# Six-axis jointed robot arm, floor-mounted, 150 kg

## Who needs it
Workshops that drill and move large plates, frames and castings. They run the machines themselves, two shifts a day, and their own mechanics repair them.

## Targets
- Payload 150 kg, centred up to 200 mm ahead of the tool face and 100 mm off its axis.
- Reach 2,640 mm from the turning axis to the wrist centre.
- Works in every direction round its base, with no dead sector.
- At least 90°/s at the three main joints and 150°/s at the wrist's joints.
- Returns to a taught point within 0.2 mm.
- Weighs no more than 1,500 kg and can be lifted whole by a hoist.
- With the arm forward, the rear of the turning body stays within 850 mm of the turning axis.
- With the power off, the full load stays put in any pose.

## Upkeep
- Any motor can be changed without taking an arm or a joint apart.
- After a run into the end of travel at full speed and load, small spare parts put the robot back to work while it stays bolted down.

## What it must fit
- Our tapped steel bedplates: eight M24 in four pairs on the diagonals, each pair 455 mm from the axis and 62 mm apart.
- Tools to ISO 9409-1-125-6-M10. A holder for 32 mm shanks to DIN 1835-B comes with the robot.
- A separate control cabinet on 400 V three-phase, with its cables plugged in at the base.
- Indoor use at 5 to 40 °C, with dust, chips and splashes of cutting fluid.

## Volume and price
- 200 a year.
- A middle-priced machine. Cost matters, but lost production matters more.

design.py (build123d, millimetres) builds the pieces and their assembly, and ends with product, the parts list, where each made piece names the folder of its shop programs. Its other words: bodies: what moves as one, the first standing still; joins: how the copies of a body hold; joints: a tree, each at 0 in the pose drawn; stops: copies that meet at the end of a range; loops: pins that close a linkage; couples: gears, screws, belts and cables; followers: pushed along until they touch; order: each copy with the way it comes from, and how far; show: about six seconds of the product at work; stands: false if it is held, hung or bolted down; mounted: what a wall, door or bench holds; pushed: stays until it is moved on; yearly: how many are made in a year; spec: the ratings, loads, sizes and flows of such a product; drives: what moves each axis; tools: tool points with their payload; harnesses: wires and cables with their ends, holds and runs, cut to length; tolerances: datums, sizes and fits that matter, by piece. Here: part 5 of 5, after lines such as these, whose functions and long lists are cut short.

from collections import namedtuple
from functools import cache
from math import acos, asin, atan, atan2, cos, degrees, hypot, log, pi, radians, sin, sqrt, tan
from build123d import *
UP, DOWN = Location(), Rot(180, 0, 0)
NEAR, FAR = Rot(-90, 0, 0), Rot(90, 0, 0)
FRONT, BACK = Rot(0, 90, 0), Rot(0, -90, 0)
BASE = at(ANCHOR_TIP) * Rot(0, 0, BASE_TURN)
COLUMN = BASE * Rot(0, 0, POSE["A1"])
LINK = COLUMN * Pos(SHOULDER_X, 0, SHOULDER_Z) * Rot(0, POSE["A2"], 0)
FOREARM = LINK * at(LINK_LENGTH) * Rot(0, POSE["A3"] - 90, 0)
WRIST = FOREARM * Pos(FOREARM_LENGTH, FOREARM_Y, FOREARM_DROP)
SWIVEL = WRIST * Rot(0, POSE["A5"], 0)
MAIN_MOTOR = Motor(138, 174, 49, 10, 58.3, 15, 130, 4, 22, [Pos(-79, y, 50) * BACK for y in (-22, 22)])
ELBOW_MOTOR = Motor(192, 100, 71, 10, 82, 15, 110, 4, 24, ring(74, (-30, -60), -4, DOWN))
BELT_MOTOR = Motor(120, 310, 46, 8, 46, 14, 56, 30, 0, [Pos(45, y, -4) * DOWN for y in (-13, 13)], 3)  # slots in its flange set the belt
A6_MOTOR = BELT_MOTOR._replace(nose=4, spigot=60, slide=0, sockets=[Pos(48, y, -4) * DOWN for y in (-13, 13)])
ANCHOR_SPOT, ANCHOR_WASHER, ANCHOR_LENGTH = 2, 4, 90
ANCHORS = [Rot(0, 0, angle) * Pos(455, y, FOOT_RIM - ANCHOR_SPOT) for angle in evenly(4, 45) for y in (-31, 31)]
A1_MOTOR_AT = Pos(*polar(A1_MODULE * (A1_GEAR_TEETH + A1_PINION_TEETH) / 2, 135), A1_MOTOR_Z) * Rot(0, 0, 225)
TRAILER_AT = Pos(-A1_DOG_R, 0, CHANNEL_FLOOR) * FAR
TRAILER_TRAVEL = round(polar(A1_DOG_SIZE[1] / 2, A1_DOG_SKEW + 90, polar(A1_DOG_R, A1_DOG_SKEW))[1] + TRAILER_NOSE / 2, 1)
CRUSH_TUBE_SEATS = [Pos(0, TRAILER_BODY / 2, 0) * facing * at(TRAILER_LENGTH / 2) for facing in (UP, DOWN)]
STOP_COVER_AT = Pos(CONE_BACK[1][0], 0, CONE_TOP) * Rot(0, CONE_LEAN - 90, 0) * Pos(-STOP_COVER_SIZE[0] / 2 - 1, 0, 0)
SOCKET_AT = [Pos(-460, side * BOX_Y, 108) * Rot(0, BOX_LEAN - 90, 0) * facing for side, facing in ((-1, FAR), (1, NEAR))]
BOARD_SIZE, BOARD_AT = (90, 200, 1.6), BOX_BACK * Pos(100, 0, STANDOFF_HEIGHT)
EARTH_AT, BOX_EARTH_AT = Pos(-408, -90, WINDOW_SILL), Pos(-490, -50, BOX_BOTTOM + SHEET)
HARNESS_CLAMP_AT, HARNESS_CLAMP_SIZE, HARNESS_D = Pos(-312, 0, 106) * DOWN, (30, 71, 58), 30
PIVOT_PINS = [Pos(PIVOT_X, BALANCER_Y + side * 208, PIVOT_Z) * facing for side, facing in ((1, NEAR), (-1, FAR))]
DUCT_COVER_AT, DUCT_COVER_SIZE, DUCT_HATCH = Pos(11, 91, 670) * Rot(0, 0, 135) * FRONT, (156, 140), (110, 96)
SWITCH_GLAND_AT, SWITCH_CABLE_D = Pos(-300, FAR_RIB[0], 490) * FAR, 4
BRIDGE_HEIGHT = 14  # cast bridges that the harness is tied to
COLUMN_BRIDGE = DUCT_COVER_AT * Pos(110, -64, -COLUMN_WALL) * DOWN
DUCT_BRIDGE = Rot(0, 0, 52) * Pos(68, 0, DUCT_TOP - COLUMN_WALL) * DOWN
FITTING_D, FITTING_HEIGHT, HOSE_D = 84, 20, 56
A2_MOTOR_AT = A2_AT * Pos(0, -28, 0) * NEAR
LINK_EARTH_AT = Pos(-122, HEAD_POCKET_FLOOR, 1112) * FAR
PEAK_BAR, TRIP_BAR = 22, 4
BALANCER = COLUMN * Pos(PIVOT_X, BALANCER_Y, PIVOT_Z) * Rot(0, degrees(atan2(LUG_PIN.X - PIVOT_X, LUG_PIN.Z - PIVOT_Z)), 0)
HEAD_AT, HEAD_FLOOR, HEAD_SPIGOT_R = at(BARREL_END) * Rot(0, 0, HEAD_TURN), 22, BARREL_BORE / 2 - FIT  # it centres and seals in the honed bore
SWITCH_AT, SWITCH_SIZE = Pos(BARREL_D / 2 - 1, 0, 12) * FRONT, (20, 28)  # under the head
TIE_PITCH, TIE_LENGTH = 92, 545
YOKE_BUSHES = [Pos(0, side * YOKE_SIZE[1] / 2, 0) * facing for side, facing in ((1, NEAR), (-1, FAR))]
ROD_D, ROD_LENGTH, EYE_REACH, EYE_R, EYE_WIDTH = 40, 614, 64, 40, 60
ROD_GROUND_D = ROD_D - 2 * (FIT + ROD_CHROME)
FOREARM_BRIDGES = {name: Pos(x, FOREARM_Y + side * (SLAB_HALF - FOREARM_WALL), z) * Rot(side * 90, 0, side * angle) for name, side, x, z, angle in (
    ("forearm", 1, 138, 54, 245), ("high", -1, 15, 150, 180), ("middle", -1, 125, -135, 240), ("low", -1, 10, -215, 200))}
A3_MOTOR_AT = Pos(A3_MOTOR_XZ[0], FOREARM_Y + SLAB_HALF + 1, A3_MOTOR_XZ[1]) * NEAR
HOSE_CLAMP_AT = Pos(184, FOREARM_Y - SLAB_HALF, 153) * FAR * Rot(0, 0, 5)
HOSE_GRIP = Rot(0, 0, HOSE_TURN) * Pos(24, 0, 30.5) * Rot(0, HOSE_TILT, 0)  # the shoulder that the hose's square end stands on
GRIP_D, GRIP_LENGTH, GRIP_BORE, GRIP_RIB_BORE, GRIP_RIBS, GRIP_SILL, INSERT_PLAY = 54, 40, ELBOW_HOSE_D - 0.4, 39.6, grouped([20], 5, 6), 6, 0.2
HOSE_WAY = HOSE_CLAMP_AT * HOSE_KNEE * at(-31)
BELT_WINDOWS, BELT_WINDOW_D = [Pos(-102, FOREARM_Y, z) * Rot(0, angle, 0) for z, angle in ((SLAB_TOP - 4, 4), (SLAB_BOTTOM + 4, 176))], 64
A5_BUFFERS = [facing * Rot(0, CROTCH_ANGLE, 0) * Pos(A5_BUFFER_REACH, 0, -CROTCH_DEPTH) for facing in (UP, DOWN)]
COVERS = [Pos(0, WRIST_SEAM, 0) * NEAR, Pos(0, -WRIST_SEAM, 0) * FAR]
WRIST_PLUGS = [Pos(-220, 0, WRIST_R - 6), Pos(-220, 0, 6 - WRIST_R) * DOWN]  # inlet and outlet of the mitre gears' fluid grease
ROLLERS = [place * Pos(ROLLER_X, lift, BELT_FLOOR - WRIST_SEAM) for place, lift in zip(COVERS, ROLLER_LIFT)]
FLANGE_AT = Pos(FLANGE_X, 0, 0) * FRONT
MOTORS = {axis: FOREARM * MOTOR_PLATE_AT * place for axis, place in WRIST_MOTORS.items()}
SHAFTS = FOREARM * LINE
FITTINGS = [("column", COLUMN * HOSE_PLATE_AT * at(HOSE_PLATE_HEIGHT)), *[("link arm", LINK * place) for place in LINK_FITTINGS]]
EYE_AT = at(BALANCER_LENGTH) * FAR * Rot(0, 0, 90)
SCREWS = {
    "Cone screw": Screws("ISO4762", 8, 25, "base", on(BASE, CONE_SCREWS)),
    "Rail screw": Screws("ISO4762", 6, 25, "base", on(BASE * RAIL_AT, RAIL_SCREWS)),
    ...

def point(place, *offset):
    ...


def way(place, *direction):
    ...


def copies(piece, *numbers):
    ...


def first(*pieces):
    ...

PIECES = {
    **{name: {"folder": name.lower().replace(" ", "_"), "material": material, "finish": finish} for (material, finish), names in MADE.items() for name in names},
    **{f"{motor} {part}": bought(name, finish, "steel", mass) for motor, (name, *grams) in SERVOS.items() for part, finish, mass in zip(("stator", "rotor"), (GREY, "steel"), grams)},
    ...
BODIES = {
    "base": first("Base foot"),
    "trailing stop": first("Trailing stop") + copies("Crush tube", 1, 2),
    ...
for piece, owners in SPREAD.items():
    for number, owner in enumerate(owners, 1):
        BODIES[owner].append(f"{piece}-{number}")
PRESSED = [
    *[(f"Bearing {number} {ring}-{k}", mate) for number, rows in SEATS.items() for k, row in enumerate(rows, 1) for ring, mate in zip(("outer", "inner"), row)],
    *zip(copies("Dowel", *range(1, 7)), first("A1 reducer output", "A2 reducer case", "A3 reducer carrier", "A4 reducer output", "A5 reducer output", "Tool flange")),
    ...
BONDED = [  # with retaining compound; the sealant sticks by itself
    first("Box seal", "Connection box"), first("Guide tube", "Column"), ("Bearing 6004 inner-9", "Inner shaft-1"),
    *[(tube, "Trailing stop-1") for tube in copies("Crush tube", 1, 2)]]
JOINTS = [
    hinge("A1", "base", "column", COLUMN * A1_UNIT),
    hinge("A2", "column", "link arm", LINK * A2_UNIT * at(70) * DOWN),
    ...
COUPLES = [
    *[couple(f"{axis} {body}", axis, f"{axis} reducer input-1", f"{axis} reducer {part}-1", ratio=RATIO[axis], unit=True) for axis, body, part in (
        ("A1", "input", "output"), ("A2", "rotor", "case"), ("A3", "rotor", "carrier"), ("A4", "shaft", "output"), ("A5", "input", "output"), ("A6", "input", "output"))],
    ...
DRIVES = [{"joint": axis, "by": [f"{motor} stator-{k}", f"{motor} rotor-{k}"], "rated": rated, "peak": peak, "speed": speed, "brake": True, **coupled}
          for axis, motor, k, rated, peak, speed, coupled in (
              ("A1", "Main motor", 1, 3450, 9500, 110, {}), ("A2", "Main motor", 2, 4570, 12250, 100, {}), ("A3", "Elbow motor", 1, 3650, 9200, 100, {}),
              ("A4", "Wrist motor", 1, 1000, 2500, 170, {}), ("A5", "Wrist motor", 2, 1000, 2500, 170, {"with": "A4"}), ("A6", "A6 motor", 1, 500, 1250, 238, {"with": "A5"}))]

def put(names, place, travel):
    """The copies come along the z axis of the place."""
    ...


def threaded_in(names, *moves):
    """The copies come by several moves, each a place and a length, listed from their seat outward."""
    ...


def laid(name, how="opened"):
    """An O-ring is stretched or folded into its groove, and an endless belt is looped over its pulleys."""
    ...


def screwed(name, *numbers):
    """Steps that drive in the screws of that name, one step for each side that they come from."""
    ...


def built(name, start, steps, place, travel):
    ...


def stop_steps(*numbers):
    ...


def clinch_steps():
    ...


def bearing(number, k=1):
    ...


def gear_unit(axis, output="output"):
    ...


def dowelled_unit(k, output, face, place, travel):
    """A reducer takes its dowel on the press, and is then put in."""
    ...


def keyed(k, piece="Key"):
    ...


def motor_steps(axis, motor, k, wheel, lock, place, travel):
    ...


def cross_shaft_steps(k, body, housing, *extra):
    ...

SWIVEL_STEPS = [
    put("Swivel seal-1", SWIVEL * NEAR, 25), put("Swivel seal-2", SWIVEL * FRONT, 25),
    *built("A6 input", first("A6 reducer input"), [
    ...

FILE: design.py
WRIST_STEPS = [
    *[step for k, place in enumerate(A5_BUFFERS, 1) for step in (
        put(f"A5 buffer-{k}", WRIST * place, 20), put(copies("Buffer bush", 2 * k - 1, 2 * k), WRIST * place, 10), *screwed("Buffer screw", 2 * k - 1, 2 * k))],
    put("Wear sleeve-1", SHAFTS * DOWN, 30),
    *built("inner shaft", first("Inner shaft"), [
        keyed(4), put("Left bevel gear-1", SHAFTS, 50), *screwed("Bevel set screw", 4), put("Gear shim-4", SHAFTS, 20), put(bearing("6004", 7), SHAFTS, 20)], SHAFTS * DOWN, 220),
    *built("middle shaft", first("Tube bevel gear"), [
        put("Shaft seal-4", SHAFTS, 20), put(bearing("6811"), SHAFTS * DOWN, 70), put("Hub seal-1", SHAFTS * DOWN, 30), put("Tube shim-1", SHAFTS * DOWN, 20),
        put(bearing("6010"), SHAFTS * DOWN, 20), *built("middle tube", first("Middle shaft"), [put("Steady bush-1", SHAFTS, 230), keyed(4, "Low key")], SHAFTS * DOWN, 100),
        *screwed("Tube set screw", 3)], SHAFTS * DOWN, 1040),
    *built("A4 gear", first("A4 housing"), [
        *dowelled_unit(4, "output", SHAFTS, SHAFTS * DOWN, 170), *screwed("A4 case screw"), put("Neck seal-1", SHAFTS, 20)], SHAFTS * DOWN, 950),
    *screwed("A4 output screw"),
    *built("swivel", first("Swivel housing"), SWIVEL_STEPS, SHAFTS, 230),
    *dowelled_unit(5, "output", WRIST * FAR, WRIST * NEAR, 100),
    *screwed("A5 case screw"), *screwed("A5 output screw"), put("Pulley-6", WRIST * NEAR, 30), *screwed("Pulley set screw", 6),
    put(bearing("6824"), WRIST * FAR, 60), *cross_shaft_steps(3, "A6 pivot shaft", "Trunnion-1", put("Wave spring-1", WRIST * NEAR, 60), laid("Swivel seal-3")), *screwed("Trunnion screw"),
    *cross_shaft_steps(1, "A5 cross shaft", "Cartridge-1", laid("Cartridge seal-1")), *cross_shaft_steps(2, "A6 cross shaft", "Cartridge-2", laid("Cartridge seal-2")),
    *screwed("Cartridge screw"),
    laid("A5 wrist belt-1", "wound"), laid("A6 wrist belt-1", "wound"),
    *[put(f"Tension roller-{k}", WRIST * place, 35) for k, place in enumerate(ROLLERS, 1)], *screwed("Roller screw"),
    *[put(f"Wrist cover-{k}", WRIST * place, 30) for k, place in enumerate(COVERS, 1)], *screwed("Cover screw"),
    *[put(f"Grease plug-{k}", WRIST * place, 20) for k, place in enumerate(WRIST_PLUGS, 1)]]
BALANCER_STEPS = [
    {"put": first("Yoke")}, *[put(f"Pivot bush-{k}", BALANCER * place, 25) for k, place in enumerate(YOKE_BUSHES, 1)],
    put(copies("Tie rod", 1, 2, 3, 4), BALANCER, 200), put(copies("Tie nut", 5, 6, 7, 8), BALANCER * DOWN, 150), put(copies("Tie nut", 9, 10, 11, 12), BALANCER, 370),
    put("Barrel-1", BALANCER, 530),
    *built("cylinder head", first("Cylinder head"), [
        *built("gland", first("Gland"), [laid(name) for name in ("Gland seal-1", "Rod seal-1", "Rod seal-2", "Rod wiper-1")], BALANCER * DOWN, 90), laid("Barrel seal-1")], BALANCER, 100),
    put("Front plate-1", BALANCER, 50),
    *built("piston", first("Piston"), [
        laid("Rod end seal-1"), put("Piston rod-1", BALANCER, 40), put("Piston screw-1", BALANCER * DOWN, 80),
        *[laid(f"{piece}-{k}") for piece in ("Piston seal", "Guide ring") for k in (1, 2)]], BALANCER * DOWN, 720),
    *built("cylinder foot", first("Rear plate"), [put("Breather filter-1", BALANCER, 12)], BALANCER * DOWN, 40),
    put(copies("Tie nut", 1, 2, 3, 4), BALANCER * DOWN, 20), put(copies("Tie nut", 13, 14, 15, 16), BALANCER, 20),
    put("Eye stud-1", BALANCER, 45), put("Rod eye-1", BALANCER, 30), put("Eye bush-1", BALANCER * FAR, 70),
    put(first("Filling valve", "Pressure gauge"), BALANCER, 30), put("Pressure switch-1", BALANCER * HEAD_AT * SWITCH_AT, 14)]
# The robot is built on an open stand, where the screws under its foot are reached, and anchored last.
ORDER = [
    {"put": first("Base foot")},
    *built("trailing stop", first("Trailing stop"), [put(f"Crush tube-{k}", BASE * TRAILER_AT * place, 10) for k, place in enumerate(CRUSH_TUBE_SEATS, 1)], BASE * BACK, 80),
    put("Keeper rail-1", BASE * BACK, 30), *screwed("Rail screw"),
    put("Base cone-1", BASE, 180), *screwed("Cone screw"), put("Stop cover-1", BASE * STOP_COVER_AT, 10), *screwed("Stop cover screw"),
    *built("column", first("Column"), [
        *built("guide tube", first("Guide tube"), [put("Tube liner-1", COLUMN, 210)], COLUMN * DOWN, 110),
        *built("A1 gear", gear_unit("A1"), [put("A1 gear-1", COLUMN, 20), *screwed("A1 gear screw"), put("Tube seal-1", COLUMN, 25), put("Dowel-1", COLUMN, 20)], COLUMN * DOWN, 190),
        *screwed("A1 output screw")], BASE, 160),
    *screwed("A1 case screw"), put(copies("Port plug", 1, 2), COLUMN, 20), put("Cable gland-1", COLUMN * FAR, 12),
    put(copies("Blanking plug", *range(1, 15)), COLUMN, 12),
    *motor_steps("A1", "Main motor", 1, "A1 pinion-1", screwed("Pinion set screw", 1), COLUMN, 700), *screwed("A1 motor screw"),
    *stop_steps(1, 2), put("Hose plate-1", COLUMN * FAR, 20), *screwed("Hose plate screw"),
    *built("link arm", first("Link arm"), [
        put(copies("Blanking plug", *range(15, 19)), LINK * FAR, 160),
        *dowelled_unit(2, "carrier", LINK * FAR, LINK * NEAR, 90), *screwed("A2 case screw"),
        *dowelled_unit(3, "carrier", LINK * NEAR, LINK * FAR, 370), *screwed("A3 case screw"), *stop_steps(3, 4)], LINK * FAR, 60),
    *screwed("A2 carrier screw"),
    *motor_steps("A2", "Main motor", 2, "A2 pinion-1", screwed("Pinion set screw", 2), COLUMN * NEAR, 450), *screwed("A2 motor screw"),
    {"group": "counterbalance", "steps": BALANCER_STEPS}, put("@counterbalance", COLUMN * Rot(0, -50, 0), 420),
    *[put(f"Pivot pin-{k}", COLUMN * place, 110) for k, place in enumerate(PIVOT_PINS, 1)], put("Lug pin-1", LINK * FAR, 140),
    *[put(f"Pin set screw-{k}", place, 80) for k, place in enumerate(SCREWS["Pin set screw"].places, 1)],
    *built("forearm", first("Forearm"), [
        put("Hose clamp-1", FOREARM * FAR, 40), *screwed("Hose clamp screw"),
        put("Hose insert-1", FOREARM * FAR, 40), put("Lower hose insert-1", FOREARM * FAR, 70), *screwed("Strap screw")], FOREARM * NEAR, 60),
    *screwed("A3 carrier screw"),
    put("Neck spacer-1", SHAFTS, 20), *screwed("Spacer screw"),
    *built("wrist", first("Wrist body"), WRIST_STEPS, SHAFTS, 800),
    threaded_in(copies("Neck screw", *range(4, 10)), (SHAFTS, 122), (FOREARM, 150)), threaded_in(copies("Neck screw", 1, 2, 3, 10, 11, 12), (SHAFTS, 122), (FOREARM * DOWN, 150)),
    # A stepped sleeve presses the 6008 on with the shaft's front end on the anvil. The shaft then goes in from the rear, pushed by the outer ring once its key has found the keyway.
    *built("outer shaft", first("Outer shaft"), [put(bearing("6008"), SHAFTS * DOWN, 40), keyed(2, "Low key")], SHAFTS * DOWN, 900),
    threaded_in(["Low key-1"], (SHAFTS * FRONT, 8), (SHAFTS * DOWN, 120)), put("A4 pulley-1", SHAFTS * DOWN, 100), *screwed("Tube set screw", 1),
    put(bearing("6906"), SHAFTS * DOWN, 80), threaded_in(["Low key-3"], (SHAFTS * FRONT, 8), (SHAFTS * DOWN, 120)),
    *built("A5 pulley", first("A5 pulley"), [put(bearing("6004", 9), SHAFTS * DOWN, 20)], SHAFTS * DOWN, 70), *screwed("Tube set screw", 2),
    *[put(name, place, 10) for name, (_, place) in zip(("Hose flange-1", "Hose collar-1", "Elbow collar-1"), FITTINGS)],
    *screwed("Fitting screw", *range(1, 9)), threaded_in(copies("Fitting screw", 9, 10, 11, 12), (LINK, 60), (LINK * FAR, 160)),
    put("Harness clamp-1", BASE * DOWN, 40), *screwed("Harness clamp screw"),
    put("Earth lock washer-2", LINK * FAR, 10), *screwed("Earth screw", 2), put("Earth lock washer-1", BASE, 10), *screwed("Earth screw", 1),
    put("Deck cover-1", COLUMN, 600), *screwed("Deck screw"), put("Duct cover-1", COLUMN * DUCT_COVER_AT, 10), *screwed("Duct screw"),
    *motor_steps("A3", "Elbow motor", 1, "A3 pinion-1", screwed("Pinion set screw", 3), FOREARM * NEAR, 200), *screwed("A3 motor screw"),
    laid("A4 motor belt-1", "wound"), laid("A5 motor belt-1", "wound"),  # they are guided on to the motors through the hand holes, with the motors slid inward
    put(copies("Plate dowel", 1, 2), SHAFTS * DOWN, 12),
    *built("motor plate", first("Motor plate"), [put("Gear case seal-1", SHAFTS, 10)], SHAFTS * DOWN, 40), *screwed("Motor plate screw"),
    threaded_in(["Low key-5"], (SHAFTS * FRONT, 4), (SHAFTS * DOWN, 40)), put("Spur gear-1", SHAFTS * DOWN, 40), put("Spur set screw-1", FOREARM * FAR, 50),
    *motor_steps("A4", "Wrist motor", 1, "Pulley-1", screwed("Pulley set screw", 1), SHAFTS * DOWN, 100),
    *motor_steps("A5", "Wrist motor", 2, "Pulley-2", screwed("Pulley set screw", 2), SHAFTS * DOWN, 100),
    *motor_steps("A6", "A6 motor", 1, "Spur gear-2", screwed("Spur set screw", 2), SHAFTS * DOWN, 50), *screwed("Wrist motor screw"),
    *screwed("Gear case plug"), *[put(f"Window plug-{k}", FOREARM * place, 20) for k, place in enumerate(BELT_WINDOWS, 1)],
    *built("connection box", first("Connection box"), [
        *clinch_steps(), put("Box earth lock washer-1", BASE, 10), *screwed("Box earth screw"),
        put("Resolver board-1", BASE * BOARD_AT, 120), *screwed("Board screw"),
        put("Motor socket-1", BASE * SOCKET_AT[0], 20), put("Data socket-1", BASE * SOCKET_AT[1], 20), *screwed("Socket screw")], BASE * BACK, 130),
    *screwed("Box screw"), laid("Box seal-1", "poured"), put("Lid gasket-1", BASE, 10), put("Box lid-1", BASE, 10), *screwed("Lid screw"),
    put("Motor socket cap-1", BASE * SOCKET_AT[0], 35), put("Data socket cap-1", BASE * SOCKET_AT[1], 35), *screwed("Socket cap screw"),
    *built("tool flange", first("Tool flange"), [put("Dowel-6", SWIVEL * BACK, 20)], SWIVEL * FRONT, 20), *screwed("Flange screw"),
    *built("tool holder", first("Tool holder"), [put(copies("Holder dowel", 1, 2), SWIVEL * BACK, 20)], SWIVEL * FRONT, 25), *screwed("Holder screw"), *screwed("Tool set screw"),
    *[threaded_in([f"{piece}-{k}"], (BASE, ANCHOR_LENGTH + 5), (BASE * place * FRONT, 300)) for piece in ("Anchor washer", "Anchor") for k, place in enumerate(ANCHORS, 1)],
]

# ---------------------------------------------------------------- wiring
# The cabinet, which is left out, holds the fuses, the six drives, the brake outputs and the stop circuit that cuts them.
# X30, motor socket: for each motor U, V, W at 400 V (A1 and A2 11 A, 30 at peak; A3 10 and 25 A; A4 to A6 6 and 17 A), earth,
# and 24 V 1 A that lifts its spring brake. Foot, box and link arm have earth wires, each on a contact of its own; column and forearm are earthed by their motors' bare flanges.
# X31, data socket: 24 V 0.5 A and RS-485 for the resolver board, J7.
# Resolver board, J1 to J6: carrier, sine, cosine and winding thermistor of each motor, in four twisted pairs, each screened;
# the screens' drain wire lands on pin 9, which the board's posts earth. J8: the counterbalance's pressure switch.
MOTOR_CABLES = {  # stator, its place and kind, core size, amps, plug
    "A1": ("Main motor stator-1", COLUMN * A1_MOTOR_AT, MAIN_MOTOR, 4, 11, "M23"),
    "A2": ("Main motor stator-2", COLUMN * A2_MOTOR_AT, MAIN_MOTOR, 4, 11, "M23"),
    "A3": ("Elbow motor stator-1", FOREARM * A3_MOTOR_AT, ELBOW_MOTOR, 4, 10, "M23"),
    "A4": ("Wrist motor stator-1", MOTORS["A4"], BELT_MOTOR, 1.5, 6, "M17"),
    "A5": ("Wrist motor stator-2", MOTORS["A5"], BELT_MOTOR, 1.5, 6, "M17"),
    "A6": ("A6 motor stator-1", MOTORS["A6"], A6_MOTOR, 1.5, 6, "M17"),
}


def hold(place, x, y, z, along, **how):
    return {"at": point(place, x, y, z), "along": way(place, *along), **how}


def socket_end(piece, place, amps):
    return {"on": "Connection box-1", "drawn": piece, "by": "heavy-duty", "amps": amps, "at": point(BASE * place, 0, 0, -10), "out": way(BASE * place * DOWN)}


ENDS = {"X30": socket_end("Motor socket-1", SOCKET_AT[0], 40),
        "earth": {"on": "Earth screw-1", "by": "ring M6", "at": point(BASE * EARTH_AT), "out": way(BASE * BACK), "row": way(BASE)},
        "box earth": {"on": "Box earth screw-1", "by": "ring M5", "at": point(BASE * BOX_EARTH_AT), "out": way(BASE * FAR), "row": way(BASE)},
        "link earth": {"on": "Earth screw-2", "by": "ring M6", "at": point(LINK * LINK_EARTH_AT), "out": way(LINK, 1, 0, -1), "row": way(LINK * FAR)}}
WIRES, CABLES = [["PE", f"X30.{pin}", f"{end}.1", "4 mm2 green-yellow flex"] for pin, end in ((37, "earth"), (38, "box earth"), (39, "link earth"))], []
for k, (axis, (stator, place, motor, size, amps, plug)) in enumerate(MOTOR_CABLES.items(), 1):
    ENDS[f"J{k}"] = {"board": "Resolver board-1", "ref": f"J{k}", "keyed": "axis number on plug and board", "after": "Box screw-4"}
    for end, socket, poles in zip(("power", "resolver"), motor.sockets, (6, 9)):
        angled = {"exit": way(FOREARM, *((1, 0, -2) if end == "power" else (1, 0, 0)))} if motor is ELBOW_MOTOR else {}
        ENDS[f"{axis} {end}"] = {"on": stator, "by": f"{plug} {poles}", "at": point(place * socket), "out": way(place * socket), "keyed": "axis number on the plug",
                                 "fitted_in_place": True, **angled}  # the crimped contacts are threaded, and then clipped into their housings
    power = [("U", size, "black", amps), ("V", size, "brown", amps), ("PE", size, "green-yellow", 0), ("brake+", 0.75, "white", 1), ("brake-", 0.75, "blue", 1), ("W", size, "grey", amps)]
    WIRES += [[net if net == "PE" else f"{axis} {net}", f"X30.{6 * k - 6 + pin}", f"{axis} power.{pin}", f"{area} mm2 {colour} flex 600 V", load]
              for pin, (net, area, colour, load) in enumerate(power, 1)]
    signals = zip((f"EXC{k}", "GND", f"SIN{k}P", f"SIN{k}N", f"COS{k}P", f"COS{k}N", f"TEMP{k}", "GND", "GND"),
                  ("white", "brown", "green", "yellow", "grey", "pink", "blue", "red", "black"))
    CABLES.append({"kind": "4x2x0.14 screened twisted-pair robot cable with drain wire, for 360 degrees a metre", "d": 6, "from": f"J{k}", "to": f"{axis} resolver",
                   "cores": [[net, str(pin), str(pin), colour, 0.05] for pin, (net, colour) in enumerate(signals, 1)]})
ENDS["J8"] = {"board": "Resolver board-1", "ref": "J8", "after": "Box screw-4"}
ENDS["switch"] = {"on": "Pressure switch-1", "by": "M8 3", "fitted_in_place": True, "at": point(BALANCER * HEAD_AT * SWITCH_AT, SWITCH_SIZE[0] / 2, 0, 18), "out": way(BALANCER * DOWN)}
CABLES.append({"kind": "2x0.25 robot cable", "d": SWITCH_CABLE_D, "from": "J8", "to": "switch", "cores": [["GAS", "1", "1", "brown", 0.01], ["GND", "2", "3", "blue", 0.01]]})

HOLDS = {
    "elbow in": hold(FOREARM * HOSE_CLAMP_AT * HOSE_GRIP, 0, 0, GRIP_LENGTH / 2, (0, 0, -1), by="Hose insert-1"),
    "gland": hold(COLUMN * SWITCH_GLAND_AT, 0, 0, 4, (0, 0, 1), by="Cable gland-1"),
    "tie rod": hold(BALANCER, TIE_PITCH + 3, TIE_PITCH - 8, 170, (0, 0, 1), tie="Tie rod-4"),
    "base": hold(BASE * HARNESS_CLAMP_AT, 0, 0, HARNESS_CLAMP_SIZE[2] / 2, (1, 0, 0), by="Harness clamp-1"),
    **{name: hold(COLUMN * place, 0, 0, BRIDGE_HEIGHT + HARNESS_D / 2 + 3, (1, 0, 0), tie="Column-1") for name, place in (("duct", DUCT_BRIDGE), ("column", COLUMN_BRIDGE))},
    **{name: hold(place, 0, 0, FITTING_HEIGHT / 2, (0, 0, sense), by=piece) for (_, place), (name, piece, sense) in zip(FITTINGS, (
        ("shoulder out", "Hose flange-1", 1), ("shoulder in", "Hose collar-1", -1), ("elbow out", "Elbow collar-1", 1)))},
    **{name: hold(FOREARM * place, 0, 0, BRIDGE_HEIGHT + (13 if name == "forearm" else 8), (1, 0, 0), tie="Forearm-1") for name, place in FOREARM_BRIDGES.items()},
}


def covered(cover, *via):
    return {"via": list(via), "cover": cover}


def tails(start, axis, power, resolver, *through):
    return [covered("sleeve", start, power, *through, f"{axis} power"), [start, resolver, *through, f"{axis} resolver"]]


RUNS = [
    covered("braid", "X30", 290, "base"), ["X30", 175, "earth"], ["X30", 165, "box earth"], ["elbow out", 170, "link earth"],
    *[[f"J{k}", length, "base"] for k, length in enumerate((210, 200, 195, 195, 200, 210), 1)], ["J8", 210, "base"],
    # Over A1 the cores lie loose, without a braid, so that each twists by itself; 500 mm of their length is on the axis.
    ["base", 950, point(BASE, -110, 0, 70), point(BASE, 0, 0, 170), point(COLUMN, 0, 0, 345), point(COLUMN, 0, 0, 660), "duct", 205, "column"],
    *tails("column", "A1", 380, 360, point(COLUMN, 120, 150, 430), point(COLUMN, 85, 235, 400)),
    *tails("column", "A2", 460, 485, point(COLUMN, 110, 24, 760)),
    covered("braid", "column", 455, point(COLUMN, 160, 80, 460), point(COLUMN, 245, 30, 570), "shoulder out"),
    ["column", 580, point(COLUMN, 70, 10, 480), point(COLUMN, 20, -45, 480), point(COLUMN, -240, -32, 490), "gland", 190, "tie rod", 135, "switch"],
    covered("conduit 42", "shoulder out", 620, point(COLUMN, 330, -330, 640), "shoulder in"),
    covered("braid", "shoulder in", 1010, "elbow out"),
    covered("conduit 32", "elbow out", 1000, point(LINK, 60, -470, 1190), point(LINK, 260, -390, 1270), point(FOREARM * HOSE_CLAMP_AT * HOSE_GRIP, 0, 0, 70), "elbow in"),
    covered("braid", "elbow in", 215, point(FOREARM * HOSE_WAY), "forearm"),
    *tails("forearm", "A3", 100, 150),
    covered("braid", "forearm", 222, point(FOREARM, 130, -5, -40), point(FOREARM, 125, -8, -74), "middle", 150, "low"), *tails("low", "A4", 200, 200),
    covered("braid", "forearm", 270, point(FOREARM, 90, 5, 10), point(FOREARM, 75, -5, 100), "high"), *tails("high", "A5", 210, 210), *tails("high", "A6", 255, 255),
]
HARNESSES = [
    {"name": "Arm", "after": "Earth screw-1", "ends": ENDS, "holds": HOLDS, "runs": RUNS, "wires": WIRES, "cables": CABLES},
    {"name": "Data", "after": "Socket screw-4", "runs": [["X31", 130, "J7"]],
     "ends": {"X31": socket_end("Data socket-1", SOCKET_AT[1], 16), "J7": {"board": "Resolver board-1", "ref": "J7"}},
     "cables": [{"kind": "4x0.25 screened cable", "from": "X31", "to": "J7", "cores": [
         [net, str(pin), str(pin), colour, amps] for pin, (net, colour, amps) in enumerate((("+24V", "brown", 0.5), ("GND", "white", 0.5), ("BUS_A", "green", 0.05), ("BUS_B", "yellow", 0.05)), 1)]}]},
]

product = {
    "name": "Six-axis heavy payload arm, 150 kg",
    "yearly": 200,
    "pieces": PIECES,
    "bodies": BODIES,
    "joins": [[*pair, "press"] for pair in PRESSED] + [[*pair, "glue"] for pair in BONDED],
    "joints": JOINTS,
    "loops": [{"between": ["rod", "link arm"], "at": point(BALANCER * EYE_AT), "axis": way(LINK * NEAR)}],
    "couples": COUPLES,
    "followers": [{"joint": "trailing stop", "between": first("Trailing stop", "Column"), "pushed": True}],
    "stops": [{"joint": "trailing stop", "at": side * TRAILER_TRAVEL, "between": [f"Crush tube-{k}", "Base foot-1"]} for k, side in ((1, 1), (2, -1))],
    "drives": DRIVES,
    "tools": [{"on": "Tool flange-1", "at": point(SWIVEL * FLANGE_AT), "payload_kg": 150}],
    "harnesses": HARNESSES,
    "order": ORDER,
    "show": [
        {"move": {"A1": 45, "A2": 25, "A3": -5, "A5": -20}, "seconds": 1.1},
        {"move": {"A2": 31, "A3": -3, "A5": -28, "A6": 180}, "seconds": 0.9},
        {"move": {"A2": 25, "A3": -5, "A5": -20, "A6": 0}, "seconds": 0.8},
        {"move": {"A1": -60, "A2": -5, "A3": -30, "A5": 17}, "seconds": 1.3},
        {"move": {"A4": 90}, "seconds": 0.6},
        {"move": {"A1": -50, "A6": -180}, "seconds": 0.9},
        {"move": {"A1": -60, "A6": 0}, "seconds": 0.8},
        {"move": {"A1": 0, "A2": 0, "A3": 0, "A5": 0}, "seconds": 0.9},
        {"move": {"A4": 0}, "seconds": 0.6}],
    "tolerances": {"Piston rod": {"features": [{"at": [ROD_GROUND_D / 2, 0, ROD_LENGTH / 2], "size": "js6", "ra": 0.2}]}},
    "stands": False,
    "mounted": first("Base foot") + copies("Anchor", *range(1, 9)),
    "spec": {"grams": 1250000, "volts": 400, "mates": [["Tool flange-1", "PCD 125"]], "loads": [{"in": "Barrel-1", "bar": PEAK_BAR}]},
}
